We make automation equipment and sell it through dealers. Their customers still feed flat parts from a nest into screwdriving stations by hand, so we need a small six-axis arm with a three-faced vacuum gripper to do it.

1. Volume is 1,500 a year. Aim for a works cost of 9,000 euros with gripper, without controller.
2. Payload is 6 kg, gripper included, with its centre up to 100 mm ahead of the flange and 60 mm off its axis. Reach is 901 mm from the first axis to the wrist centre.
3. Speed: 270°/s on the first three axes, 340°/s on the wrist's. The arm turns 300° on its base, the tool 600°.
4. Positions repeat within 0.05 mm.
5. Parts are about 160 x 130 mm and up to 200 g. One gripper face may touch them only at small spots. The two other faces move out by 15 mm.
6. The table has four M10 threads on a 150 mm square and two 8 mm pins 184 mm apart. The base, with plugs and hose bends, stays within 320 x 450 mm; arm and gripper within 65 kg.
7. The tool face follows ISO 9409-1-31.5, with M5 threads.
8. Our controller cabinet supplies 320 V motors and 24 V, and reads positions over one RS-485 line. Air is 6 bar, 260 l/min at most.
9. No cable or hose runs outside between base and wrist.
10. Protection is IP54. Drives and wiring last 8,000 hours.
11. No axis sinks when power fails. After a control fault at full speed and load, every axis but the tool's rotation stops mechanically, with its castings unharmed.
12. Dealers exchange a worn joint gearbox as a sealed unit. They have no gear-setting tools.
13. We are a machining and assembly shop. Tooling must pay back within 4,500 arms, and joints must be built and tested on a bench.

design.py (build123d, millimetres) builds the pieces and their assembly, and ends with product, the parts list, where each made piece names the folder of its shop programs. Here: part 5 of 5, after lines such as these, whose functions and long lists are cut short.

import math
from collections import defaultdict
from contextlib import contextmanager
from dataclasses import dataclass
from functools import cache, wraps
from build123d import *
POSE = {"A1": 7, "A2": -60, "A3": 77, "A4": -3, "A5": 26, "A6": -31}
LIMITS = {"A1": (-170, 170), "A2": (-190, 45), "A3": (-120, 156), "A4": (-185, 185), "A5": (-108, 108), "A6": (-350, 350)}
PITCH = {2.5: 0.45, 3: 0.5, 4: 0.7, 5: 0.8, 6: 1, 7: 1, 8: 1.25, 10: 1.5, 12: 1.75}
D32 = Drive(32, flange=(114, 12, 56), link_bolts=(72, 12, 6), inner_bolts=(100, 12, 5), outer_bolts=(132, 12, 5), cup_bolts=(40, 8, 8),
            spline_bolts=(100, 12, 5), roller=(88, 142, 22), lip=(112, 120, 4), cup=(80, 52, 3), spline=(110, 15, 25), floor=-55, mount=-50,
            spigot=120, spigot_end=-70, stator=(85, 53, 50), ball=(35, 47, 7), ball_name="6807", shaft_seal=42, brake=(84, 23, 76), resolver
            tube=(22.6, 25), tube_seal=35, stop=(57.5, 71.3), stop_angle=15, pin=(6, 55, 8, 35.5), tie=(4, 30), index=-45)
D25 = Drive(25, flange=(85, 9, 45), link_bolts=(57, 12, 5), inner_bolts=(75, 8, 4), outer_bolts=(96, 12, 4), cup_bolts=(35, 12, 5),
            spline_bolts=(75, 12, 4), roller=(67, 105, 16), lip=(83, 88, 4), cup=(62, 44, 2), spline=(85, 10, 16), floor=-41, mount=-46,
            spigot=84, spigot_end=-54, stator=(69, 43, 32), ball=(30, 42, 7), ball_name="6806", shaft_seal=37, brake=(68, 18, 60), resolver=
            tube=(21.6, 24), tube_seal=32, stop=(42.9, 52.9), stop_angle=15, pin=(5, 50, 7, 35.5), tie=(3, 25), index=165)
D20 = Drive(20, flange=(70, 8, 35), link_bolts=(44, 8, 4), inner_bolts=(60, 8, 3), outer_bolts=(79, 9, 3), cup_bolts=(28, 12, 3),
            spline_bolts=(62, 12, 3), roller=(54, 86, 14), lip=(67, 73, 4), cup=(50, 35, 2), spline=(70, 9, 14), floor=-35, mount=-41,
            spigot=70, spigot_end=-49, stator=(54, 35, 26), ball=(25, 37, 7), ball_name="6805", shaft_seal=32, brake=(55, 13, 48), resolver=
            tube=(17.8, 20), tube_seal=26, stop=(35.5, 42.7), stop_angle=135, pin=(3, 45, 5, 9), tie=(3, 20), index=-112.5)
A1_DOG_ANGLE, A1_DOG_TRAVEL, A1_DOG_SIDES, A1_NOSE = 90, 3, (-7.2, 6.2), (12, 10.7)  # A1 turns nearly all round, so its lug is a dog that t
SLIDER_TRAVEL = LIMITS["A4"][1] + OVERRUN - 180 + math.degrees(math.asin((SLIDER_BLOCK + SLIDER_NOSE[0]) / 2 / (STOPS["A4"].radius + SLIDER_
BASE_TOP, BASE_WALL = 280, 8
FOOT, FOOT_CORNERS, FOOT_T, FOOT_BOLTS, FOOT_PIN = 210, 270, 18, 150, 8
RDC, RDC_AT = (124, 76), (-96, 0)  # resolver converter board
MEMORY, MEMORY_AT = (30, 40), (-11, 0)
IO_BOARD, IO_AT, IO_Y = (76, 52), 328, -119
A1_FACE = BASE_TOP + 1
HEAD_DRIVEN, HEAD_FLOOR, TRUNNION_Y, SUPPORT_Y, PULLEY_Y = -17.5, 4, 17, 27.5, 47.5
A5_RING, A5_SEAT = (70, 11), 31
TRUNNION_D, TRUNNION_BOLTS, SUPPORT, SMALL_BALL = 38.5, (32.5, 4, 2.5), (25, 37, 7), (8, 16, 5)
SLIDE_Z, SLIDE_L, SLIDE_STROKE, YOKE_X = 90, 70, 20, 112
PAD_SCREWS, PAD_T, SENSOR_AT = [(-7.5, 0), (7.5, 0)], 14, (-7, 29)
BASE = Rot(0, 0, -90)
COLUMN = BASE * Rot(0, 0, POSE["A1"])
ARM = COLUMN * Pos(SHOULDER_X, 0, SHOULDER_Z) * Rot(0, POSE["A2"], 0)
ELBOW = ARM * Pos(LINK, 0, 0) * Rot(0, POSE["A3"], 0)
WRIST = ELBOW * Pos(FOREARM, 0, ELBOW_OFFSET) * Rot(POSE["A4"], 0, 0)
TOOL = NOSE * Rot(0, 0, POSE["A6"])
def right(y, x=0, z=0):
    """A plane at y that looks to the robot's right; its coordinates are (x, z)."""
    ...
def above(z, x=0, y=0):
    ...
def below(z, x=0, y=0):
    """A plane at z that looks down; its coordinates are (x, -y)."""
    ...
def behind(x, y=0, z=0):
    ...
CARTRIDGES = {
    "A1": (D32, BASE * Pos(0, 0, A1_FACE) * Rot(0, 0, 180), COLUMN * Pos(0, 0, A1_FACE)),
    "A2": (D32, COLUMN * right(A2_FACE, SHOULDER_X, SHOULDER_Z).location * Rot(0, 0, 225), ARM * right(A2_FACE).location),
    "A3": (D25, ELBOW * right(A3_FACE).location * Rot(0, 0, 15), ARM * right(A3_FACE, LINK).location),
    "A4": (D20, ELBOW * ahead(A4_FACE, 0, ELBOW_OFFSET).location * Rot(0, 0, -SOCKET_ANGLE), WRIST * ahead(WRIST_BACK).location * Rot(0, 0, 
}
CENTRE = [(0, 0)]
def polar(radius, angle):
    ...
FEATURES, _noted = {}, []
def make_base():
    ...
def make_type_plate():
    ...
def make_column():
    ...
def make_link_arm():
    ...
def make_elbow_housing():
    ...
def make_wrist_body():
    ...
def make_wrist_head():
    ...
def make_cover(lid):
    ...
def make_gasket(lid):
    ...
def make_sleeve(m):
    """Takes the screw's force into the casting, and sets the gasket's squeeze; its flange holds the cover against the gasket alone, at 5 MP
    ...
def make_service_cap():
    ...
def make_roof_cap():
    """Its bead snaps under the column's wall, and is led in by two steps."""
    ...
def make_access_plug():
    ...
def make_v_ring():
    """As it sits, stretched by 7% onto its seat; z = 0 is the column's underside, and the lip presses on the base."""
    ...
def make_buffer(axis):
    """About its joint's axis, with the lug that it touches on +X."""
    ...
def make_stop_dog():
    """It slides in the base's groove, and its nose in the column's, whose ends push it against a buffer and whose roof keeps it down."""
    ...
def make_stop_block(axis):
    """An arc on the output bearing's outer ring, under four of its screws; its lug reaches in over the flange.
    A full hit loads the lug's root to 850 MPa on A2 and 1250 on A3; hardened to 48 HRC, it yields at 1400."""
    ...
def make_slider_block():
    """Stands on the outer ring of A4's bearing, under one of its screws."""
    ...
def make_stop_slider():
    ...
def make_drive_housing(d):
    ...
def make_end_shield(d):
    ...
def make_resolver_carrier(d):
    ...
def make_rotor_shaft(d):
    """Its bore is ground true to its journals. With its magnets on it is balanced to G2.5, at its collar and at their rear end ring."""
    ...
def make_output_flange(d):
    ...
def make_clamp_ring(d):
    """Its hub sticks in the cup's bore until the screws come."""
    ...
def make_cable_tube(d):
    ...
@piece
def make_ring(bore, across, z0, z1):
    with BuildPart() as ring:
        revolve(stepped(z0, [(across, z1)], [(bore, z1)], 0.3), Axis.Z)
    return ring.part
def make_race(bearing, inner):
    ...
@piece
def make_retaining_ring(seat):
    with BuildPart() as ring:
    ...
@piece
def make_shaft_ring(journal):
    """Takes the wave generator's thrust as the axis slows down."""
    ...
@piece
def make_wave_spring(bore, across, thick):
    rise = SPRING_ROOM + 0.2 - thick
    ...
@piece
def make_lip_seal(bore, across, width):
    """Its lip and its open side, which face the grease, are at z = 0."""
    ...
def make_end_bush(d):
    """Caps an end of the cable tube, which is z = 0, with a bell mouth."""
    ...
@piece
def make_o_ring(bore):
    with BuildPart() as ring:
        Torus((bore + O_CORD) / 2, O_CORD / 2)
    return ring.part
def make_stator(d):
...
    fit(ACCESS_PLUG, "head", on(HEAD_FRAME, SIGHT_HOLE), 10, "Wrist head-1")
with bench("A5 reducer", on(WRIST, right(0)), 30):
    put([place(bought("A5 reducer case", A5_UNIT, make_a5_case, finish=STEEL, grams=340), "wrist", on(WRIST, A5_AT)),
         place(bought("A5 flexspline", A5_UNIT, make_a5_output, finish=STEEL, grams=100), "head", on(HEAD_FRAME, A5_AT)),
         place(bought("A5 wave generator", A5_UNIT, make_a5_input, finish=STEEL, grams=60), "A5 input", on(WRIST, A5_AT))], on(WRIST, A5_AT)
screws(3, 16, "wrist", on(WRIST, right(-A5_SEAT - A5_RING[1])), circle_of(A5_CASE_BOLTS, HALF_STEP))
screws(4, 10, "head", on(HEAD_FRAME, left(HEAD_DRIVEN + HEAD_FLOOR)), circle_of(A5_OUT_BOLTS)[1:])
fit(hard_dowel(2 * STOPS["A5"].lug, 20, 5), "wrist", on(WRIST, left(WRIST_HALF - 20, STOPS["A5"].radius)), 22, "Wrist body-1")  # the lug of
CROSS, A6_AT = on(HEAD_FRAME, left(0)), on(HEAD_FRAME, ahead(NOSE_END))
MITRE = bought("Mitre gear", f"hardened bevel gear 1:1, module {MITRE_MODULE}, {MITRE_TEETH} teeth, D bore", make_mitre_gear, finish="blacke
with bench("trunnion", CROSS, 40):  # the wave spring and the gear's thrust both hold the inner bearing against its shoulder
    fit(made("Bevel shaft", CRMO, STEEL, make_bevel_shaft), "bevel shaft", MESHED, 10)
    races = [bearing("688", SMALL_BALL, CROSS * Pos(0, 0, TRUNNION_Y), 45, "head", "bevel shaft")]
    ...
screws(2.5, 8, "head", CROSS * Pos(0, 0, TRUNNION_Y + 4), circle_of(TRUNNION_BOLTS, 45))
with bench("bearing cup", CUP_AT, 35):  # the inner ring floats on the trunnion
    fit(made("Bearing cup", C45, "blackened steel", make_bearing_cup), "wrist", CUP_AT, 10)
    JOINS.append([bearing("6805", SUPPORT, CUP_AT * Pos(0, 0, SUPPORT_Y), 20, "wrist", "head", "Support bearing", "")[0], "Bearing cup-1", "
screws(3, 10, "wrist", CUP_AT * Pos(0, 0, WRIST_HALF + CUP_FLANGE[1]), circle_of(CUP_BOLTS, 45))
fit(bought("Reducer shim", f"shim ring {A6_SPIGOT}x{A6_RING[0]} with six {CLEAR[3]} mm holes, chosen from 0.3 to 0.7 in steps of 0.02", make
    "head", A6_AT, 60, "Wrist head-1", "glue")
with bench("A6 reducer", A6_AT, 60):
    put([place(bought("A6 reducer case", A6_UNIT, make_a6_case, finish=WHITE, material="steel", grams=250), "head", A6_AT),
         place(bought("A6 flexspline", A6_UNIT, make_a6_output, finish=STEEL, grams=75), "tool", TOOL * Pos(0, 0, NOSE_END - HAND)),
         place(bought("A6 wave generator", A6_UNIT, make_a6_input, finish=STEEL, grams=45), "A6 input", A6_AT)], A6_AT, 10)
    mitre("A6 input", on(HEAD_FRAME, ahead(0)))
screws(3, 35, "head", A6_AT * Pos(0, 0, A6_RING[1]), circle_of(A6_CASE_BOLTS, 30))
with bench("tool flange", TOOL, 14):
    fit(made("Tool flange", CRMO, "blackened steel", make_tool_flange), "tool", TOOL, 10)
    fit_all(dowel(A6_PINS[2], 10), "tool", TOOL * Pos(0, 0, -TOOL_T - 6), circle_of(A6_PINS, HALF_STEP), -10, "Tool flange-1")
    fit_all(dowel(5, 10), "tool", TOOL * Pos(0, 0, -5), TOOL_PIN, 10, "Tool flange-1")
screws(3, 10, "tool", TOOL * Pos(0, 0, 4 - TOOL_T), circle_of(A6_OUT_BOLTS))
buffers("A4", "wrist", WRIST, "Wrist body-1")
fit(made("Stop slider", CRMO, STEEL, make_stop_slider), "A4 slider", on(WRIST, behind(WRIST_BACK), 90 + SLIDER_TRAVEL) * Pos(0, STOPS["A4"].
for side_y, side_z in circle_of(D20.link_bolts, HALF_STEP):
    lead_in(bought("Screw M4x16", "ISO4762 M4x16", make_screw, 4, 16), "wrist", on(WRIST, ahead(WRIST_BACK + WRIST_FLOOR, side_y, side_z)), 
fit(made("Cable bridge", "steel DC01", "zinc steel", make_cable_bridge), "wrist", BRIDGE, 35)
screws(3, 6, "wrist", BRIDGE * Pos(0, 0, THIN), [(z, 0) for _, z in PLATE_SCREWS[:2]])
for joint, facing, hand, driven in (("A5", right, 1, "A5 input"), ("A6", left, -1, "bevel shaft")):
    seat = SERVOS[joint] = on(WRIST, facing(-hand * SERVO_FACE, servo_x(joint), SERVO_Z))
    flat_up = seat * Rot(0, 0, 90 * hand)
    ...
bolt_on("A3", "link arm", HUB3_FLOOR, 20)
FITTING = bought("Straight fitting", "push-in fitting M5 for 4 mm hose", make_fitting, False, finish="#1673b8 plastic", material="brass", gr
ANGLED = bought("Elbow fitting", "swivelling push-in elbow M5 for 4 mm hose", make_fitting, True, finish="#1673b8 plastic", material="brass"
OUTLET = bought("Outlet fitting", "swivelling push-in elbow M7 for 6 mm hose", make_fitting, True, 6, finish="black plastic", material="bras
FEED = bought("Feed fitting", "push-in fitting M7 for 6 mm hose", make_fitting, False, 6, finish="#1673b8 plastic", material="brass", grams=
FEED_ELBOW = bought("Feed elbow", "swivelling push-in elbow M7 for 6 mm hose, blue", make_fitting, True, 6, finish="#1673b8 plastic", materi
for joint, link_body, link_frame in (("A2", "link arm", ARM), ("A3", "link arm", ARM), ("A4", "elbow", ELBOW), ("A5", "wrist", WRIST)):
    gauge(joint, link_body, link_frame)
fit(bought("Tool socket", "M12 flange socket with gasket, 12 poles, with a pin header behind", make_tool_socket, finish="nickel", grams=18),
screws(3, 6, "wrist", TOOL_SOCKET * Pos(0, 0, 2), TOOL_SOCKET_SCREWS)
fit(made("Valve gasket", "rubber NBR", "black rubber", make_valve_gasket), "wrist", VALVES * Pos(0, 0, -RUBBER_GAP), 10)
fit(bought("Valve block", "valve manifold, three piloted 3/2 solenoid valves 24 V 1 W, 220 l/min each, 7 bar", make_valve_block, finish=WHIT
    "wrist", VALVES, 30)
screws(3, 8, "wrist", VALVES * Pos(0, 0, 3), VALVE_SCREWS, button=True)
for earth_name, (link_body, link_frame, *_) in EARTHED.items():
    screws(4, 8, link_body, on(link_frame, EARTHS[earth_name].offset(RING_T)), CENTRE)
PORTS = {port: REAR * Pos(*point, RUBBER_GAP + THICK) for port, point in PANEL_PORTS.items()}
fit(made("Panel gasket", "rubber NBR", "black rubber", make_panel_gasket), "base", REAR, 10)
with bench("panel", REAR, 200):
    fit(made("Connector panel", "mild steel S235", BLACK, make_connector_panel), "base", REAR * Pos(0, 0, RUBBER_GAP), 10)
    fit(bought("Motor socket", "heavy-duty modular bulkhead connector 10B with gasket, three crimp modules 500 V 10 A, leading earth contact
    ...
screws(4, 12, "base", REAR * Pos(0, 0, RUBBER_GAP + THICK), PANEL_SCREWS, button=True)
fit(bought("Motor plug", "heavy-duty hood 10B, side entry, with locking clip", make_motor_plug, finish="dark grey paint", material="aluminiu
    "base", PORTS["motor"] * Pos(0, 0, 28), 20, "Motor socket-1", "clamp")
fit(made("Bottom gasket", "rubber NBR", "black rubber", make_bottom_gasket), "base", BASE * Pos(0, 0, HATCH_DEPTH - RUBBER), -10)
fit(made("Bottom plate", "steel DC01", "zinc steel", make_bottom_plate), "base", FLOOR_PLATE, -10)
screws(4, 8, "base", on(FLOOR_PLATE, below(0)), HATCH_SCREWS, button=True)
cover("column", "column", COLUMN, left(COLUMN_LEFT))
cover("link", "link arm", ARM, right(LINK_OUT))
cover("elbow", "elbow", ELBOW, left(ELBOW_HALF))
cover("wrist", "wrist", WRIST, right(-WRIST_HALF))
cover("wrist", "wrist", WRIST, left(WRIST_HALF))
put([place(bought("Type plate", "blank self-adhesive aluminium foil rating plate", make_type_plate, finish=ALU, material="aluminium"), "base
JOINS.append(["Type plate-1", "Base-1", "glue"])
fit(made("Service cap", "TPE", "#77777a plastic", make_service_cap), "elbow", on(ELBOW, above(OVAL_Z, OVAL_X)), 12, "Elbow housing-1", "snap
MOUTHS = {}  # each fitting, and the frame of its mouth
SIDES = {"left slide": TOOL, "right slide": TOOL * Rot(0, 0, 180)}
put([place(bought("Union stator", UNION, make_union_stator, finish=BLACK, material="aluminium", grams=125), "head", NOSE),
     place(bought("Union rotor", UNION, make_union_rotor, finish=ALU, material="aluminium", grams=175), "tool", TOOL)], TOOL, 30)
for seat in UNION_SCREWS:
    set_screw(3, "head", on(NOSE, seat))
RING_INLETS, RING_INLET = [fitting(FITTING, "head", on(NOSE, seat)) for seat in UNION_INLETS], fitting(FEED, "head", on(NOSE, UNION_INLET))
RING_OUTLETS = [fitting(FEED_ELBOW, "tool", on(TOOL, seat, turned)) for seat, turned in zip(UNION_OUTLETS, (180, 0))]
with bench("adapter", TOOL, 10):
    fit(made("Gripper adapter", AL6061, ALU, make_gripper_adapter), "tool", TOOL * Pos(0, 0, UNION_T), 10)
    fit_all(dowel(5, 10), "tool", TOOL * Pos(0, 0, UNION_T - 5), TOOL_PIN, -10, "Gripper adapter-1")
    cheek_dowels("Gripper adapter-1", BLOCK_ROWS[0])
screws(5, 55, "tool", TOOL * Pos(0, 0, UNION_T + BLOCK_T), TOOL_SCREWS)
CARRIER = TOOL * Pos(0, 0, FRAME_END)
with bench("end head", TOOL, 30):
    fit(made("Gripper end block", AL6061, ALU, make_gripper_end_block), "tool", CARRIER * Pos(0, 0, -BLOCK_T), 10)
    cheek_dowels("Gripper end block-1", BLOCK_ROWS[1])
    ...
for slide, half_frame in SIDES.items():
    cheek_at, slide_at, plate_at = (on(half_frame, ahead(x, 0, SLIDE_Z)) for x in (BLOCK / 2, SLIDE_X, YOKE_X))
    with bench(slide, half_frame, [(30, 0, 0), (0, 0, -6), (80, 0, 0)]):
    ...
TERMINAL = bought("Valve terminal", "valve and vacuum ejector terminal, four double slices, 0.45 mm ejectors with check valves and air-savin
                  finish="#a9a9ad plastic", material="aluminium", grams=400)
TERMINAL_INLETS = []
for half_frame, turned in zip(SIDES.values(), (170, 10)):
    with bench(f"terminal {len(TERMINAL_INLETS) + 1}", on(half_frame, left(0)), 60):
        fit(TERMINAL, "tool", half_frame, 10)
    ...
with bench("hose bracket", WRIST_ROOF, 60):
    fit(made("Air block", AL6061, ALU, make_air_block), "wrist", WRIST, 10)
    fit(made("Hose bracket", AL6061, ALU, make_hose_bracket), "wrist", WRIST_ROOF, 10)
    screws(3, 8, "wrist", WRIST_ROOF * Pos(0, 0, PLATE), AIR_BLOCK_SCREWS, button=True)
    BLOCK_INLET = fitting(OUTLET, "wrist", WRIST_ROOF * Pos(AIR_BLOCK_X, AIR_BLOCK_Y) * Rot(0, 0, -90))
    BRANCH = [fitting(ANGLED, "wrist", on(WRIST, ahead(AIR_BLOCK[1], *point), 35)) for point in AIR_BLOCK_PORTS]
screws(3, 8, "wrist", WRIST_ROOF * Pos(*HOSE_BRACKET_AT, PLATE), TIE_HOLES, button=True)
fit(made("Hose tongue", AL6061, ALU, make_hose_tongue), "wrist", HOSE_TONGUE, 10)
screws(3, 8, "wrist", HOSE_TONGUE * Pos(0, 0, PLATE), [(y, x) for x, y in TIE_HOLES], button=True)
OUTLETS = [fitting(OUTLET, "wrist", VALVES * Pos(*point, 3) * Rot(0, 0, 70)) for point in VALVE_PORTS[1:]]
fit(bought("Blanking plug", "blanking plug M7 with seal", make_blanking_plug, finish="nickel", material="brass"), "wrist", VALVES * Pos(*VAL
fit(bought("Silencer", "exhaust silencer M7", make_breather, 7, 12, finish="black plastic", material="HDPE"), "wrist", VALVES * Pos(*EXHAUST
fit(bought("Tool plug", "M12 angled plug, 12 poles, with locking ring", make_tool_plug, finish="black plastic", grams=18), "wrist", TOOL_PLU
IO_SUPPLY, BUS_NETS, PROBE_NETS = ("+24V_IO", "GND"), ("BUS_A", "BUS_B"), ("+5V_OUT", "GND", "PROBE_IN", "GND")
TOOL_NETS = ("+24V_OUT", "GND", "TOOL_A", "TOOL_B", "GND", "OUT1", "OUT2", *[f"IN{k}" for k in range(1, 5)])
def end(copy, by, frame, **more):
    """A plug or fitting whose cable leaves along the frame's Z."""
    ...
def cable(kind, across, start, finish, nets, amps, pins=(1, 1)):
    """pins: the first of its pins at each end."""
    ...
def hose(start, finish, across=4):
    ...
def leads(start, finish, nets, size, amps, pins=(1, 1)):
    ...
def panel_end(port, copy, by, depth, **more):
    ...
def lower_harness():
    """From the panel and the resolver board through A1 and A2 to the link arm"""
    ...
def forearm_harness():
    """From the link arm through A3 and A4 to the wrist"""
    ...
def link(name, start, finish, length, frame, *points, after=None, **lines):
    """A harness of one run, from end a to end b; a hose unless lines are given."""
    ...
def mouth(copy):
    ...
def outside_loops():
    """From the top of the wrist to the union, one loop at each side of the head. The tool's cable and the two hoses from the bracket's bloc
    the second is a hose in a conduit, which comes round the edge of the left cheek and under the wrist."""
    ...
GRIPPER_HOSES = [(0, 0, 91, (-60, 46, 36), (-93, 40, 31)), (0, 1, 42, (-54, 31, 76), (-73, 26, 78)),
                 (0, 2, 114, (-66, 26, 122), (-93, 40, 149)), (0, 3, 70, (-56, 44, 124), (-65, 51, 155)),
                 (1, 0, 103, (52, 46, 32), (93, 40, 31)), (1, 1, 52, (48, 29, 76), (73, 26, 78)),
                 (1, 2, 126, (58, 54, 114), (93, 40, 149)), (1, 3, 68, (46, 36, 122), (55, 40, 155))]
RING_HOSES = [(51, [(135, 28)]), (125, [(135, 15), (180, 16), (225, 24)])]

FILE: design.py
def gripper_lines(k, half):
    terminal, (length, turns) = f"Valve terminal-{k}", RING_HOSES[k - 1]

    def nearest(point):
        return mouth(min(MOUTHS, key=lambda c: math.dist(spot(MOUTHS[c]), spot(half, *point))))
    lines = [link(f"Terminal air {k}", mouth(RING_OUTLETS[k - 1]), mouth(TERMINAL_INLETS[k - 1]), length, TOOL, *[(*polar(45, angle), z) for angle, z in turns], cables=[hose("a", "b", 6)]),
             link(f"Terminal lead {k}", end("Union rotor-1", "lead", on(half, UNION_LEAD)), end(terminal, "M8 4", on(half, TERMINAL_LEAD)), 72, half, (20, 42, 50),
                  cables=[cable("4x0.14 cable, twisted pairs", 3.9, "a", "b", TOOL_NETS[:4], 0.2)])]
    for n, (side, row, length, by, goal) in enumerate(GRIPPER_HOSES, 1):
        lines.append(link(f"Gripper hose {k}-{n}", nearest(TERMINAL_PORTS[side][row].offset(FITTING_L).origin), nearest(goal), length, half, by))
    return lines


def into_table(x, y):
    return {"by": "open", "at": spot(BASE, x, y, 1), "out": [0, 0, 1]}


HARNESSES = [
    lower_harness(),
    forearm_harness(),
    link("Data", {"board": "Resolver board-1", "ref": "J7"}, panel_end("data", "Data socket-1", "M17 4", 12), 120, BASE, (-138, 42, 78), after="@board tray",
         cables=[cable("4x0.14 cable, twisted pairs", 3.9, "a", "b", ("+24V_IN", "GND", "LINK_A", "LINK_B"), 0.2)]),
    link("Zeroing", {"board": "Resolver board-1", "ref": "J8", "keyed": "by label"}, panel_end("zeroing", "Zeroing socket-1", "M12 4", 12), 70, BASE, (-150, 12, 62), after="@board tray",
         wires=leads("a", "b", PROBE_NETS, "AWG28", 0.05)),
    link("Memory", {"board": "Resolver board-1", "ref": "J9"}, {"board": "Memory board-1", "ref": "J1"}, 50, BASE, (-26, 0, 56), after="Memory board-1",
         wires=leads("a", "b", ("+3V3", "GND", "SDA", "SCL"), "AWG28", 0.02)),
    *outside_loops(),
    *[line for k, half in enumerate(SIDES.values(), 1) for line in gripper_lines(k, half)],
    link("Sensor lead", end("Part sensor-1", "lead", on(CARRIER, below(-12, *SENSOR_AT))), end("Valve terminal-2", "M5 3", on(SIDES["right slide"], TERMINAL_SENSOR)), 100, TOOL,
         (-4, 16, 146), (10, -20, 157), cables=[cable("3x0.08 cable", 3, "a", "b", ("+24V_OUT", "GND", "PART"), 0.03)]),
    link("Motor cable", end("Motor socket-1", "heavy-duty", on(PORTS["motor"], behind(-52, 0, 52)), drawn="Motor plug-1", amps=10), into_table(-249, 154), 160, BASE, (-245, 128, 65),
         cables=[{"kind": "black motor cable", "d": 17, "from": "a", "to": "b", "amps": 4.5}]),
    link("Air supply", end("Air inlet-1", "fitting", on(PORTS["air"], above(14))), into_table(-249, 170), 340, BASE, (-262, -22, 48), (-280, 50, 80), (-262, 130, 84), (-250, 166, 40),
         cables=[{"kind": "blue PU hose", "d": 6, "from": "a", "to": "b"}]),
]


# ================================================================ motion
def hinge(name, parent, child, frame, axis=(0, 0, 1)):
    limits = {"range": [limit - POSE[name] for limit in LIMITS[name]]} if name in LIMITS else {}
    return {"name": name, "type": "hinge", "on": parent, "moves": child, "at": spot(frame), "axis": way(frame, *axis), **limits}


JOINTS = [
    hinge("A1", "base", "column", COLUMN * Pos(0, 0, A1_FACE)),
    hinge("A2", "column", "link arm", ARM, (0, 1, 0)),
    hinge("A3", "link arm", "elbow", ELBOW, (0, 1, 0)),
    hinge("A4", "elbow", "wrist", CARTRIDGES["A4"][2]),
    hinge("A5", "wrist", "head", WRIST, (0, 1, 0)),
    hinge("A6", "head", "tool", TOOL),
    *[hinge(f"{axis} rotor", body, f"{axis} rotor", CARTRIDGES[axis][1] * Pos(0, 0, CARTRIDGES[axis][0].wall_end))
      for axis, body in (("A1", "base"), ("A2", "column"), ("A3", "elbow"), ("A4", "elbow"))],
    *[hinge(f"{axis} rotor", "wrist", f"{axis} rotor", seat) for axis, seat in SERVOS.items()],
    {**hinge("A1 dog", "base", "A1 dog", BASE * Pos(0, 0, BASE_TOP)), "range": [-A1_DOG_TRAVEL, A1_DOG_TRAVEL]},
    {**hinge("A4 slider", "wrist", "A4 slider", CARTRIDGES["A4"][2]), "range": [0, 2 * SLIDER_TRAVEL]},  # it lies on its lower buffer
    hinge("A5 input", "wrist", "A5 input", on(WRIST, right(-A5_SEAT))),
    hinge("A6 input", "head", "A6 input", A6_AT),
    hinge("bevel shaft", "head", "bevel shaft", CROSS * Pos(0, 0, TRUNNION_Y)),
    *[{"name": slide, "type": "slide", "on": "tool", "moves": slide, "at": spot(frame, YOKE_X, 0, SLIDE_Z), "axis": way(frame, 1, 0, 0), "range": [0, SLIDE_STROKE]}
      for slide, frame in SIDES.items()],
]
COUPLES = [
    *[{"follows": f"{axis} rotor", "drive": axis, "ratio": ratio, "between": [DRIVE[axis]["generator"], DRIVE[axis]["cup"]], "unit": True}
      for axis, ratio in (("A1", -80), ("A2", 100), ("A3", -80), ("A4", -80))],
    {"follows": "A5 input", "drive": "A5", "ratio": 80, "between": ["A5 wave generator-1", "A5 flexspline-1"], "unit": True},
    {"follows": "A5 rotor", "drive": "A5 input", "between": ["Motor pulley-1", "Driven pulley-1"], "belt": "A5 belt-1"},
    {"follows": "A6 input", "drive": "A6", "ratio": -50, "between": ["A6 wave generator-1", "A6 flexspline-1"], "unit": True},
    {"follows": "bevel shaft", "drive": "A6 input", "ratio": -1, "between": ["Mitre gear-1", "Mitre gear-2"]},
    {"follows": "A6 rotor", "drive": "bevel shaft", "between": ["Motor pulley-2", "Driven pulley-2"], "belt": "A6 belt-1"},  # it also turns once for each turn of A5
]
# rated and peak N m, and the speed to which each drive is limited
RATINGS = {"A1": (150, 340, 270), "A2": (178, 400, 270), "A3": (75, 170, 270), "A4": (24, 45, 340), "A5": (16, 35, 340), "A6": (7, 18, 340)}
DRIVES = [
    *[{"joint": axis, "by": [DRIVE[axis]["stator"], DRIVE[axis]["rotor"]] if axis in DRIVE else [f"{axis} motor-1", f"{axis} motor rotor-1"],
       "rated": rated, "peak": peak, "speed": speed, "brake": True, **({"with": "A5"} if axis == "A6" else {})} for axis, (rated, peak, speed) in RATINGS.items()],
    *[{"joint": slide, "by": [f"Cylinder body-{k}", f"Cylinder yoke-{k}"], "rated": 100, "peak": 120, "speed": 300} for k, slide in enumerate(SIDES, 1)],
]


def go(seconds, *angles, **slides):
    move = {axis: angle - POSE[axis] for axis, angle in zip(POSE, angles)}
    return {"move": {**move, **{f"{side} slide": stroke for side, stroke in slides.items()}}, "seconds": seconds}


SHOW = [
    go(0.8, 0, -55, 90, 0, 55, 0),  # over the nest
    go(0.5, 0, -43, 89, 0, 44, 0),  # down, to pick up a part
    go(0.5, 0, -65, 90, 0, 65, 0),
    go(1.1, 85, -55, 80, 0, 65, 180),  # over the screwdriving station
    go(0.5, 85, -42, 80, 0, 52, 180),  # down, to lay it in
    go(2.2, -90, -95, 100, 90, -70, -180),  # round to the other side, side plates level
    go(0.4, left=SLIDE_STROKE, right=SLIDE_STROKE),
    go(0.3, left=0, right=0),
    go(1.1, *POSE.values()),
]

def threads_of(name):
    """The threads of a bought unit, from its features."""
    threads = []
    for cut in FEATURES[id(shape_of(name))]:
        if cut["kind"] in ("tap", "thread"):
            for point in cut.get("points", CENTRE):
                ends = [spot(cut["plane"].location, *point, z) for z in (0, -cut["depth"])]
                threads.append({"male": cut["kind"] == "thread", "d": cut["d"], "pitch": cut.get("pitch") or PITCH[cut["d"]], "from": ends[0], "to": ends[1]})
    return {"threads": threads} if threads and not PIECES[name].get("bought", "ISO").startswith("ISO") else {}


if __name__ == "__main__":
    assembly = Compound(children=[
        *[at * make_base() for at in PLACES["Base"]],  # Base
        *[at * make_drive_housing(D32) for at in PLACES["Drive housing 32"]],  # Drive housing 32
        *[at * make_race(D32.ball, False) for at in PLACES["Bearing 6807 outer"]],  # Bearing 6807 outer
        *[at * make_race(D32.ball, True) for at in PLACES["Bearing 6807 inner"]],  # Bearing 6807 inner
        *[at * shape_of("Retaining ring 47") for at in PLACES["Retaining ring 47"]],  # Retaining ring 47
        *[at * make_stator(D32) for at in PLACES["Motor stator 32"]],  # Motor stator 32
        *[at * make_rotor_shaft(D32) for at in PLACES["Rotor shaft 32"]],  # Rotor shaft 32
        *[at * shape_of("Motor rotor 32") for at in PLACES["Motor rotor 32"]],  # Motor rotor 32
        *[at * make_end_shield(D32) for at in PLACES["End shield 32"]],  # End shield 32
        *[at * shape_of("Wave spring 47") for at in PLACES["Wave spring 47"]],  # Wave spring 47
        *[at * make_screw(3, 12) for at in PLACES["Screw M3x12"]],  # Screw M3x12
        *[at * shape_of("Retaining ring 35") for at in PLACES["Retaining ring 35"]],  # Retaining ring 35
        *[at * make_brake(D32) for at in PLACES["Brake 32"]],  # Brake 32
        *[at * make_brake_disc(D32) for at in PLACES["Brake disc 32"]],  # Brake disc 32
        *[at * make_resolver_carrier(D32) for at in PLACES["Resolver carrier 32"]],  # Resolver carrier 32
        *[at * make_screw(3, 40) for at in PLACES["Screw M3x40"]],  # Screw M3x40
        *[at * make_resolver(D32) for at in PLACES["Resolver 32"]],  # Resolver 32
        *[at * shape_of("Resolver rotor 32") for at in PLACES["Resolver rotor 32"]],  # Resolver rotor 32
        *[at * shape_of("Shaft seal 32") for at in PLACES["Shaft seal 32"]],  # Shaft seal 32
        *[at * make_wave_generator(D32) for at in PLACES["A1 wave generator"]],  # A1 wave generator
        *[at * shape_of("Tube seal 32") for at in PLACES["Tube seal 32"]],  # Tube seal 32
        *[at * make_flexspline(D32) for at in PLACES["A1 flexspline"]],  # A1 flexspline
        *[at * make_circular_spline(D32) for at in PLACES["A1 circular spline"]],  # A1 circular spline
        *[at * make_clamp_ring(D32) for at in PLACES["Clamp ring 32"]],  # Clamp ring 32
        *[at * make_screw(5, 25) for at in PLACES["Screw M5x25"]],  # Screw M5x25
        *[at * shape_of("O-ring 32") for at in PLACES["O-ring 32"]],  # O-ring 32
        *[at * make_roller_outer(D32) for at in PLACES["Output bearing 32 outer"]],  # Output bearing 32 outer
        *[at * make_roller_inner(D32) for at in PLACES["Output bearing 32 inner"]],  # Output bearing 32 inner
        *[at * shape_of("Output seal 32") for at in PLACES["Output seal 32"]],  # Output seal 32
        *[at * make_output_flange(D32) for at in PLACES["Output flange 32"]],  # Output flange 32
        *[at * make_diamond_pin(6, 16) for at in PLACES["Diamond pin 6x16"]],  # Diamond pin 6x16
        *[at * make_cable_tube(D32) for at in PLACES["Cable tube 32"]],  # Cable tube 32
        *[at * make_screw(5, 16) for at in PLACES["Screw M5x16"]],  # Screw M5x16
        *[at * shape_of("Dowel 6x55") for at in PLACES["Dowel 6x55"]],  # Dowel 6x55
        *[at * make_screw(4, 30) for at in PLACES["Screw M4x30"]],  # Screw M4x30
        *[at * make_screw(8, 30) for at in PLACES["Screw M8x30"]],  # Screw M8x30
        *[at * make_end_bush(D32) for at in PLACES["End bush 32"]],  # End bush 32
        *[at * make_screw(5, 50) for at in PLACES["Screw M5x50"]],  # Screw M5x50
        *[at * make_cable_bracket() for at in PLACES["Cable bracket"]],  # Cable bracket
        *[at * make_screw(3, 6) for at in PLACES["Screw M3x6"]],  # Screw M3x6
        *[at * make_buffer("A1") for at in PLACES["A1 buffer"]],  # A1 buffer
        *[at * make_stop_dog() for at in PLACES["Stop dog"]],  # Stop dog
        *[at * make_column() for at in PLACES["Column"]],  # Column
        *[at * make_v_ring() for at in PLACES["V-ring"]],  # V-ring
        *[at * make_screw(6, 20) for at in PLACES["Screw M6x20"]],  # Screw M6x20
        *[at * make_roof_cap() for at in PLACES["Roof cap"]],  # Roof cap
        *[at * shape_of("Long zeroing gauge") for at in PLACES["Long zeroing gauge"]],  # Long zeroing gauge
        *[at * make_gauge_cap() for at in PLACES["Gauge cap"]],  # Gauge cap
        *[at * make_wave_generator(D32) for at in PLACES["A2 wave generator"]],  # A2 wave generator
        *[at * make_flexspline(D32) for at in PLACES["A2 flexspline"]],  # A2 flexspline
        *[at * make_circular_spline(D32) for at in PLACES["A2 circular spline"]],  # A2 circular spline
        *[at * make_stop_block("A2") for at in PLACES["Stop block 32"]],  # Stop block 32
        *[at * make_screw(5, 55) for at in PLACES["Screw M5x55"]],  # Screw M5x55
        *[at * make_link_arm() for at in PLACES["Link arm"]],  # Link arm
        *[at * make_buffer("A2") for at in PLACES["A2 buffer"]],  # A2 buffer
        *[at * make_buffer("A3") for at in PLACES["A3 buffer"]],  # A3 buffer
        *[at * make_elbow_housing() for at in PLACES["Elbow housing"]],  # Elbow housing
        *[at * make_drive_housing(D25) for at in PLACES["Drive housing 25"]],  # Drive housing 25
        *[at * make_race(D25.ball, False) for at in PLACES["Bearing 6806 outer"]],  # Bearing 6806 outer
        *[at * make_race(D25.ball, True) for at in PLACES["Bearing 6806 inner"]],  # Bearing 6806 inner
        *[at * shape_of("Retaining ring 42") for at in PLACES["Retaining ring 42"]],  # Retaining ring 42
        *[at * make_stator(D25) for at in PLACES["Motor stator 25"]],  # Motor stator 25
        *[at * make_rotor_shaft(D25) for at in PLACES["Rotor shaft 25"]],  # Rotor shaft 25
        *[at * shape_of("Motor rotor 25") for at in PLACES["Motor rotor 25"]],  # Motor rotor 25
        *[at * make_end_shield(D25) for at in PLACES["End shield 25"]],  # End shield 25
        *[at * shape_of("Wave spring 42") for at in PLACES["Wave spring 42"]],  # Wave spring 42
        *[at * shape_of("Retaining ring 30") for at in PLACES["Retaining ring 30"]],  # Retaining ring 30
        *[at * make_brake(D25) for at in PLACES["Brake 25"]],  # Brake 25
        *[at * make_brake_disc(D25) for at in PLACES["Brake disc 25"]],  # Brake disc 25
        *[at * make_resolver_carrier(D25) for at in PLACES["Resolver carrier 25"]],  # Resolver carrier 25
        *[at * make_screw(3, 35) for at in PLACES["Screw M3x35"]],  # Screw M3x35
        *[at * make_resolver(D25) for at in PLACES["Resolver 25"]],  # Resolver 25
        *[at * shape_of("Resolver rotor 25") for at in PLACES["Resolver rotor 25"]],  # Resolver rotor 25
        *[at * shape_of("Shaft seal 25") for at in PLACES["Shaft seal 25"]],  # Shaft seal 25
        *[at * make_wave_generator(D25) for at in PLACES["A3 wave generator"]],  # A3 wave generator
        *[at * shape_of("Tube seal 25") for at in PLACES["Tube seal 25"]],  # Tube seal 25
        *[at * make_flexspline(D25) for at in PLACES["A3 flexspline"]],  # A3 flexspline
        *[at * make_circular_spline(D25) for at in PLACES["A3 circular spline"]],  # A3 circular spline
        *[at * make_clamp_ring(D25) for at in PLACES["Clamp ring 25"]],  # Clamp ring 25
        *[at * make_screw(4, 16) for at in PLACES["Screw M4x16"]],  # Screw M4x16
        *[at * shape_of("O-ring 25") for at in PLACES["O-ring 25"]],  # O-ring 25
        *[at * make_roller_outer(D25) for at in PLACES["Output bearing 25 outer"]],  # Output bearing 25 outer
        *[at * make_roller_inner(D25) for at in PLACES["Output bearing 25 inner"]],  # Output bearing 25 inner
        *[at * shape_of("Output seal 25") for at in PLACES["Output seal 25"]],  # Output seal 25
        *[at * make_output_flange(D25) for at in PLACES["Output flange 25"]],  # Output flange 25
        *[at * make_diamond_pin(5, 12) for at in PLACES["Diamond pin 5x12"]],  # Diamond pin 5x12
        *[at * make_cable_tube(D25) for at in PLACES["Cable tube 25"]],  # Cable tube 25
        *[at * make_screw(4, 12) for at in PLACES["Screw M4x12"]],  # Screw M4x12
        *[at * shape_of("Dowel 5x50") for at in PLACES["Dowel 5x50"]],  # Dowel 5x50
        *[at * make_screw(3, 25) for at in PLACES["Screw M3x25"]],  # Screw M3x25
        *[at * make_end_bush(D25) for at in PLACES["End bush 25"]],  # End bush 25
        *[at * make_stop_block("A3") for at in PLACES["Stop block 25"]],  # Stop block 25
        *[at * make_screw(4, 50) for at in PLACES["Screw M4x50"]],  # Screw M4x50
        *[at * make_screw(4, 45) for at in PLACES["Screw M4x45"]],  # Screw M4x45
        *[at * make_drive_housing(D20) for at in PLACES["Drive housing 20"]],  # Drive housing 20
        *[at * make_race(D20.ball, False) for at in PLACES["Bearing 6805 outer"]],  # Bearing 6805 outer
        *[at * make_race(D20.ball, True) for at in PLACES["Bearing 6805 inner"]],  # Bearing 6805 inner
        *[at * shape_of("Retaining ring 37") for at in PLACES["Retaining ring 37"]],  # Retaining ring 37
        *[at * make_stator(D20) for at in PLACES["Motor stator 20"]],  # Motor stator 20
        *[at * make_rotor_shaft(D20) for at in PLACES["Rotor shaft 20"]],  # Rotor shaft 20
        *[at * shape_of("Motor rotor 20") for at in PLACES["Motor rotor 20"]],  # Motor rotor 20
        *[at * make_end_shield(D20) for at in PLACES["End shield 20"]],  # End shield 20
        *[at * shape_of("Wave spring 37") for at in PLACES["Wave spring 37"]],  # Wave spring 37
        *[at * shape_of("Retaining ring 25") for at in PLACES["Retaining ring 25"]],  # Retaining ring 25
        *[at * make_brake(D20) for at in PLACES["Brake 20"]],  # Brake 20
        *[at * make_brake_disc(D20) for at in PLACES["Brake disc 20"]],  # Brake disc 20
        *[at * make_resolver_carrier(D20) for at in PLACES["Resolver carrier 20"]],  # Resolver carrier 20
        *[at * make_screw(3, 30) for at in PLACES["Screw M3x30"]],  # Screw M3x30
        *[at * make_resolver(D20) for at in PLACES["Resolver 20"]],  # Resolver 20
        *[at * shape_of("Resolver rotor 20") for at in PLACES["Resolver rotor 20"]],  # Resolver rotor 20
        *[at * shape_of("Shaft seal 20") for at in PLACES["Shaft seal 20"]],  # Shaft seal 20
        *[at * make_wave_generator(D20) for at in PLACES["A4 wave generator"]],  # A4 wave generator
        *[at * shape_of("Tube seal 20") for at in PLACES["Tube seal 20"]],  # Tube seal 20
        *[at * make_flexspline(D20) for at in PLACES["A4 flexspline"]],  # A4 flexspline
        *[at * make_circular_spline(D20) for at in PLACES["A4 circular spline"]],  # A4 circular spline
        *[at * make_clamp_ring(D20) for at in PLACES["Clamp ring 20"]],  # Clamp ring 20
        *[at * make_screw(3, 14) for at in PLACES["Screw M3x14"]],  # Screw M3x14
        *[at * shape_of("O-ring 20") for at in PLACES["O-ring 20"]],  # O-ring 20
        *[at * make_roller_outer(D20) for at in PLACES["Output bearing 20 outer"]],  # Output bearing 20 outer
        *[at * make_roller_inner(D20) for at in PLACES["Output bearing 20 inner"]],  # Output bearing 20 inner
        *[at * shape_of("Output seal 20") for at in PLACES["Output seal 20"]],  # Output seal 20
        *[at * make_output_flange(D20) for at in PLACES["Output flange 20"]],  # Output flange 20
        *[at * make_diamond_pin(4, 10) for at in PLACES["Diamond pin 4x10"]],  # Diamond pin 4x10
        *[at * make_cable_tube(D20) for at in PLACES["Cable tube 20"]],  # Cable tube 20
        *[at * make_screw(3, 10) for at in PLACES["Screw M3x10"]],  # Screw M3x10
        *[at * make_dowel(3, 45) for at in PLACES["Dowel 3x45"]],  # Dowel 3x45
        *[at * make_screw(3, 20) for at in PLACES["Screw M3x20"]],  # Screw M3x20
        *[at * make_end_bush(D20) for at in PLACES["End bush 20"]],  # End bush 20
        *[at * make_slider_block() for at in PLACES["Stop block 20"]],  # Stop block 20
        *[at * make_screw(3, 45) for at in PLACES["Screw M3x45"]],  # Screw M3x45
        *[at * make_elbow_stay() for at in PLACES["Elbow hose stay"]],  # Elbow hose stay
        *[at * make_wire_saddle() for at in PLACES["Wire saddle"]],  # Wire saddle
        *[at * make_screw(5, 20) for at in PLACES["Screw M5x20"]],  # Screw M5x20
        *[at * make_board(IO_BOARD) for at in PLACES["IO board"]],  # IO board
        *[at * make_link_stay() for at in PLACES["Link hose stay"]],  # Link hose stay
        *[at * make_bulkhead_union() for at in PLACES["Bulkhead union"]],  # Bulkhead union
        *[at * shape_of("Lock nut M12") for at in PLACES["Lock nut M12"]],  # Lock nut M12
        *[at * make_wrist_body() for at in PLACES["Wrist body"]],  # Wrist body
        *[at * make_wrist_head() for at in PLACES["Wrist head"]],  # Wrist head
        *[at * make_dowel(4, 10) for at in PLACES["Dowel 4x10"]],  # Dowel 4x10
        *[at * make_buffer("A5") for at in PLACES["A5 buffer"]],  # A5 buffer
        *[at * make_access_plug() for at in PLACES["Access plug"]],  # Access plug
        *[at * make_a5_case() for at in PLACES["A5 reducer case"]],  # A5 reducer case
        *[at * make_a5_output() for at in PLACES["A5 flexspline"]],  # A5 flexspline
        *[at * make_a5_input() for at in PLACES["A5 wave generator"]],  # A5 wave generator
        *[at * make_screw(3, 16) for at in PLACES["Screw M3x16"]],  # Screw M3x16
        *[at * make_screw(4, 10) for at in PLACES["Screw M4x10"]],  # Screw M4x10
        *[at * make_dowel(8, 20, 5) for at in PLACES["Dowel 8x20"]],  # Dowel 8x20
        *[at * make_bevel_shaft() for at in PLACES["Bevel shaft"]],  # Bevel shaft
        *[at * make_race(SMALL_BALL, False) for at in PLACES["Bearing 688 outer"]],  # Bearing 688 outer
        *[at * make_race(SMALL_BALL, True) for at in PLACES["Bearing 688 inner"]],  # Bearing 688 inner
        *[at * make_trunnion() for at in PLACES["Trunnion"]],  # Trunnion
        *[at * shape_of("Wave spring 16") for at in PLACES["Wave spring 16"]],  # Wave spring 16
        *[at * shape_of("Mitre shim") for at in PLACES["Mitre shim"]],  # Mitre shim
        *[at * make_mitre_gear() for at in PLACES["Mitre gear"]],  # Mitre gear
        *[at * make_set_screw(3) for at in PLACES["Set screw M3x3"]],  # Set screw M3x3
        *[at * make_screw(2.5, 8) for at in PLACES["Screw M2.5x8"]],  # Screw M2.5x8
        *[at * make_bearing_cup() for at in PLACES["Bearing cup"]],  # Bearing cup
        *[at * shape_of("Support bearing outer") for at in PLACES["Support bearing outer"]],  # Support bearing outer
        *[at * shape_of("Support bearing inner") for at in PLACES["Support bearing inner"]],  # Support bearing inner
        *[at * make_reducer_shim() for at in PLACES["Reducer shim"]],  # Reducer shim
        *[at * make_a6_case() for at in PLACES["A6 reducer case"]],  # A6 reducer case
        *[at * make_a6_output() for at in PLACES["A6 flexspline"]],  # A6 flexspline
        *[at * make_a6_input() for at in PLACES["A6 wave generator"]],  # A6 wave generator
        *[at * make_tool_flange() for at in PLACES["Tool flange"]],  # Tool flange
        *[at * make_dowel(5, 10) for at in PLACES["Dowel 5x10"]],  # Dowel 5x10
        *[at * make_buffer("A4") for at in PLACES["A4 buffer"]],  # A4 buffer
        *[at * make_stop_slider() for at in PLACES["Stop slider"]],  # Stop slider
        *[at * make_cable_bridge() for at in PLACES["Cable bridge"]],  # Cable bridge
        *[at * make_spacer() for at in PLACES["Spacer"]],  # Spacer
        *[at * make_servo(1) for at in PLACES["A5 motor"]],  # A5 motor
        *[at * make_servo_rotor() for at in PLACES["A5 motor rotor"]],  # A5 motor rotor
        *[at * make_motor_plate() for at in PLACES["Motor plate"]],  # Motor plate
        *[at * make_button_screw(3, 8) for at in PLACES["Button screw M3x8"]],  # Button screw M3x8
        *[at * make_pulley(True) for at in PLACES["Motor pulley"]],  # Motor pulley
        *[at * make_set_screw(12) for at in PLACES["Set screw M3x12"]],  # Set screw M3x12
        *[at * make_pulley(False) for at in PLACES["Driven pulley"]],  # Driven pulley
        *[at * make_belt("A5") for at in PLACES["A5 belt"]],  # A5 belt
        *[at * make_servo(-1) for at in PLACES["A6 motor"]],  # A6 motor
        *[at * make_servo_rotor() for at in PLACES["A6 motor rotor"]],  # A6 motor rotor
        *[at * make_belt("A6") for at in PLACES["A6 belt"]],  # A6 belt
        *[at * shape_of("Zeroing gauge") for at in PLACES["Zeroing gauge"]],  # Zeroing gauge
        *[at * make_tool_socket() for at in PLACES["Tool socket"]],  # Tool socket
        *[at * make_valve_gasket() for at in PLACES["Valve gasket"]],  # Valve gasket
        *[at * make_valve_block() for at in PLACES["Valve block"]],  # Valve block
        *[at * make_screw(4, 8) for at in PLACES["Screw M4x8"]],  # Screw M4x8
        *[at * make_panel_gasket() for at in PLACES["Panel gasket"]],  # Panel gasket
        *[at * make_connector_panel() for at in PLACES["Connector panel"]],  # Connector panel
        *[at * make_motor_socket() for at in PLACES["Motor socket"]],  # Motor socket
        *[at * shape_of("Data socket") for at in PLACES["Data socket"]],  # Data socket
        *[at * shape_of("Lock nut M20") for at in PLACES["Lock nut M20"]],  # Lock nut M20
        *[at * shape_of("Zeroing socket") for at in PLACES["Zeroing socket"]],  # Zeroing socket
        *[at * shape_of("Air inlet") for at in PLACES["Air inlet"]],  # Air inlet
        *[at * shape_of("Nut M4") for at in PLACES["Nut M4"]],  # Nut M4
        *[at * make_breather(6, 7) for at in PLACES["Vent"]],  # Vent
        *[at * make_board_tray() for at in PLACES["Board tray"]],  # Board tray
        *[at * shape_of("Standoff") for at in PLACES["Standoff"]],  # Standoff
        *[at * make_board(RDC) for at in PLACES["Resolver board"]],  # Resolver board
        *[at * make_board(MEMORY) for at in PLACES["Memory board"]],  # Memory board

        *[at * make_button_screw(4, 12) for at in PLACES["Button screw M4x12"]],  # Button screw M4x12
        *[at * make_motor_plug() for at in PLACES["Motor plug"]],  # Motor plug
        *[at * make_bottom_gasket() for at in PLACES["Bottom gasket"]],  # Bottom gasket
        *[at * make_bottom_plate() for at in PLACES["Bottom plate"]],  # Bottom plate
        *[at * make_button_screw(4, 8) for at in PLACES["Button screw M4x8"]],  # Button screw M4x8
        *[at * make_gasket("column") for at in PLACES["Column gasket"]],  # Column gasket
        *[at * make_cover("column") for at in PLACES["Column cover"]],  # Column cover
        *[at * make_sleeve(4) for at in PLACES["Cover sleeve M4"]],  # Cover sleeve M4
        *[at * make_gasket("link") for at in PLACES["Link gasket"]],  # Link gasket
        *[at * make_cover("link") for at in PLACES["Link cover"]],  # Link cover
        *[at * make_gasket("elbow") for at in PLACES["Elbow gasket"]],  # Elbow gasket
        *[at * make_cover("elbow") for at in PLACES["Elbow cover"]],  # Elbow cover
        *[at * make_sleeve(3) for at in PLACES["Cover sleeve M3"]],  # Cover sleeve M3
        *[at * make_gasket("wrist") for at in PLACES["Wrist gasket"]],  # Wrist gasket
        *[at * make_cover("wrist") for at in PLACES["Wrist cover"]],  # Wrist cover
        *[at * make_type_plate() for at in PLACES["Type plate"]],  # Type plate
        *[at * make_service_cap() for at in PLACES["Service cap"]],  # Service cap
        *[at * make_union_stator() for at in PLACES["Union stator"]],  # Union stator
        *[at * make_union_rotor() for at in PLACES["Union rotor"]],  # Union rotor
        *[at * make_fitting(False) for at in PLACES["Straight fitting"]],  # Straight fitting
        *[at * make_fitting(False, 6) for at in PLACES["Feed fitting"]],  # Feed fitting
        *[at * shape_of("Feed elbow") for at in PLACES["Feed elbow"]],  # Feed elbow
        *[at * make_gripper_adapter() for at in PLACES["Gripper adapter"]],  # Gripper adapter
        *[at * make_gripper_end_block() for at in PLACES["Gripper end block"]],  # Gripper end block
        *[at * make_carrier_plate() for at in PLACES["Carrier plate"]],  # Carrier plate
        *[at * make_screw(5, 12) for at in PLACES["Screw M5x12"]],  # Screw M5x12
        *[at * make_part_sensor() for at in PLACES["Part sensor"]],  # Part sensor
        *[at * make_pad(40) for at in PLACES["Bernoulli pad 40"]],  # Bernoulli pad 40
        *[at * make_screw(3, 8) for at in PLACES["Screw M3x8"]],  # Screw M3x8
        *[at * make_pad(20) for at in PLACES["Bernoulli pad 20"]],  # Bernoulli pad 20
        *[at * make_face_plate() for at in PLACES["Face plate"]],  # Face plate
        *[at * make_slide_body() for at in PLACES["Cylinder body"]],  # Cylinder body
        *[at * make_slide_yoke() for at in PLACES["Cylinder yoke"]],  # Cylinder yoke
        *[at * make_gripper_cheek() for at in PLACES["Gripper cheek"]],  # Gripper cheek
        *[at * make_fitting(True) for at in PLACES["Elbow fitting"]],  # Elbow fitting
        *[at * make_dowel(4, 12) for at in PLACES["Dowel 4x12"]],  # Dowel 4x12
        *[at * make_side_plate() for at in PLACES["Side plate"]],  # Side plate
        *[at * make_suction_cup() for at in PLACES["Suction cup"]],  # Suction cup
        *[at * make_valve_terminal() for at in PLACES["Valve terminal"]],  # Valve terminal
        *[at * make_air_block() for at in PLACES["Air block"]],  # Air block
        *[at * make_hose_bracket() for at in PLACES["Hose bracket"]],  # Hose bracket
        *[at * make_fitting(True, 6) for at in PLACES["Outlet fitting"]],  # Outlet fitting
        *[at * make_hose_tongue() for at in PLACES["Hose tongue"]],  # Hose tongue
        *[at * make_blanking_plug() for at in PLACES["Blanking plug"]],  # Blanking plug
        *[at * make_breather(7, 12) for at in PLACES["Silencer"]],  # Silencer
        *[at * make_tool_plug() for at in PLACES["Tool plug"]],  # Tool plug
    ])

    product = {
        "name": "Six-axis arm, 6 kg, 901 mm, with three-faced vacuum gripper",
        "yearly": 1500,
        "pieces": {name: {**entry, **threads_of(name)} for name, entry in PIECES.items()},
        "bodies": BODIES,
        "joins": JOINS,
        "joints": JOINTS,
        "couples": COUPLES,
        "followers": [{"joint": "A1 dog", "between": ["Stop dog-1", "Column-1"], "pushed": True},
                      {"joint": "A4 slider", "between": ["Stop slider-1", "Stop block 20-1"], "pushed": True}],
        "drives": DRIVES,
        "tools": [{"on": "Tool flange-1", "at": spot(TOOL), "payload_kg": 6}],
        "harnesses": HARNESSES,
        "order": ORDER,
        "show": SHOW,
        "stands": False,
        "mounted": ["Base-1"],
        "spec": {"grams": 52000 + 3000,  # the arm, and an estimate for the gripper
                 "flows": [{"of": "air", "bar": 6, "in": spot(PORTS["air"], 0, 0, 12), "out": spot(MOUTHS[OUTLETS[0]], 0, 0, -2), "bore": AIR_WAY}],
                 "volts": 320, "ip": 54, "mates": [["Tool flange-1", "PCD 31.5"], ["Base-1", f"holes {FOOT_BOLTS}"]]},
    }
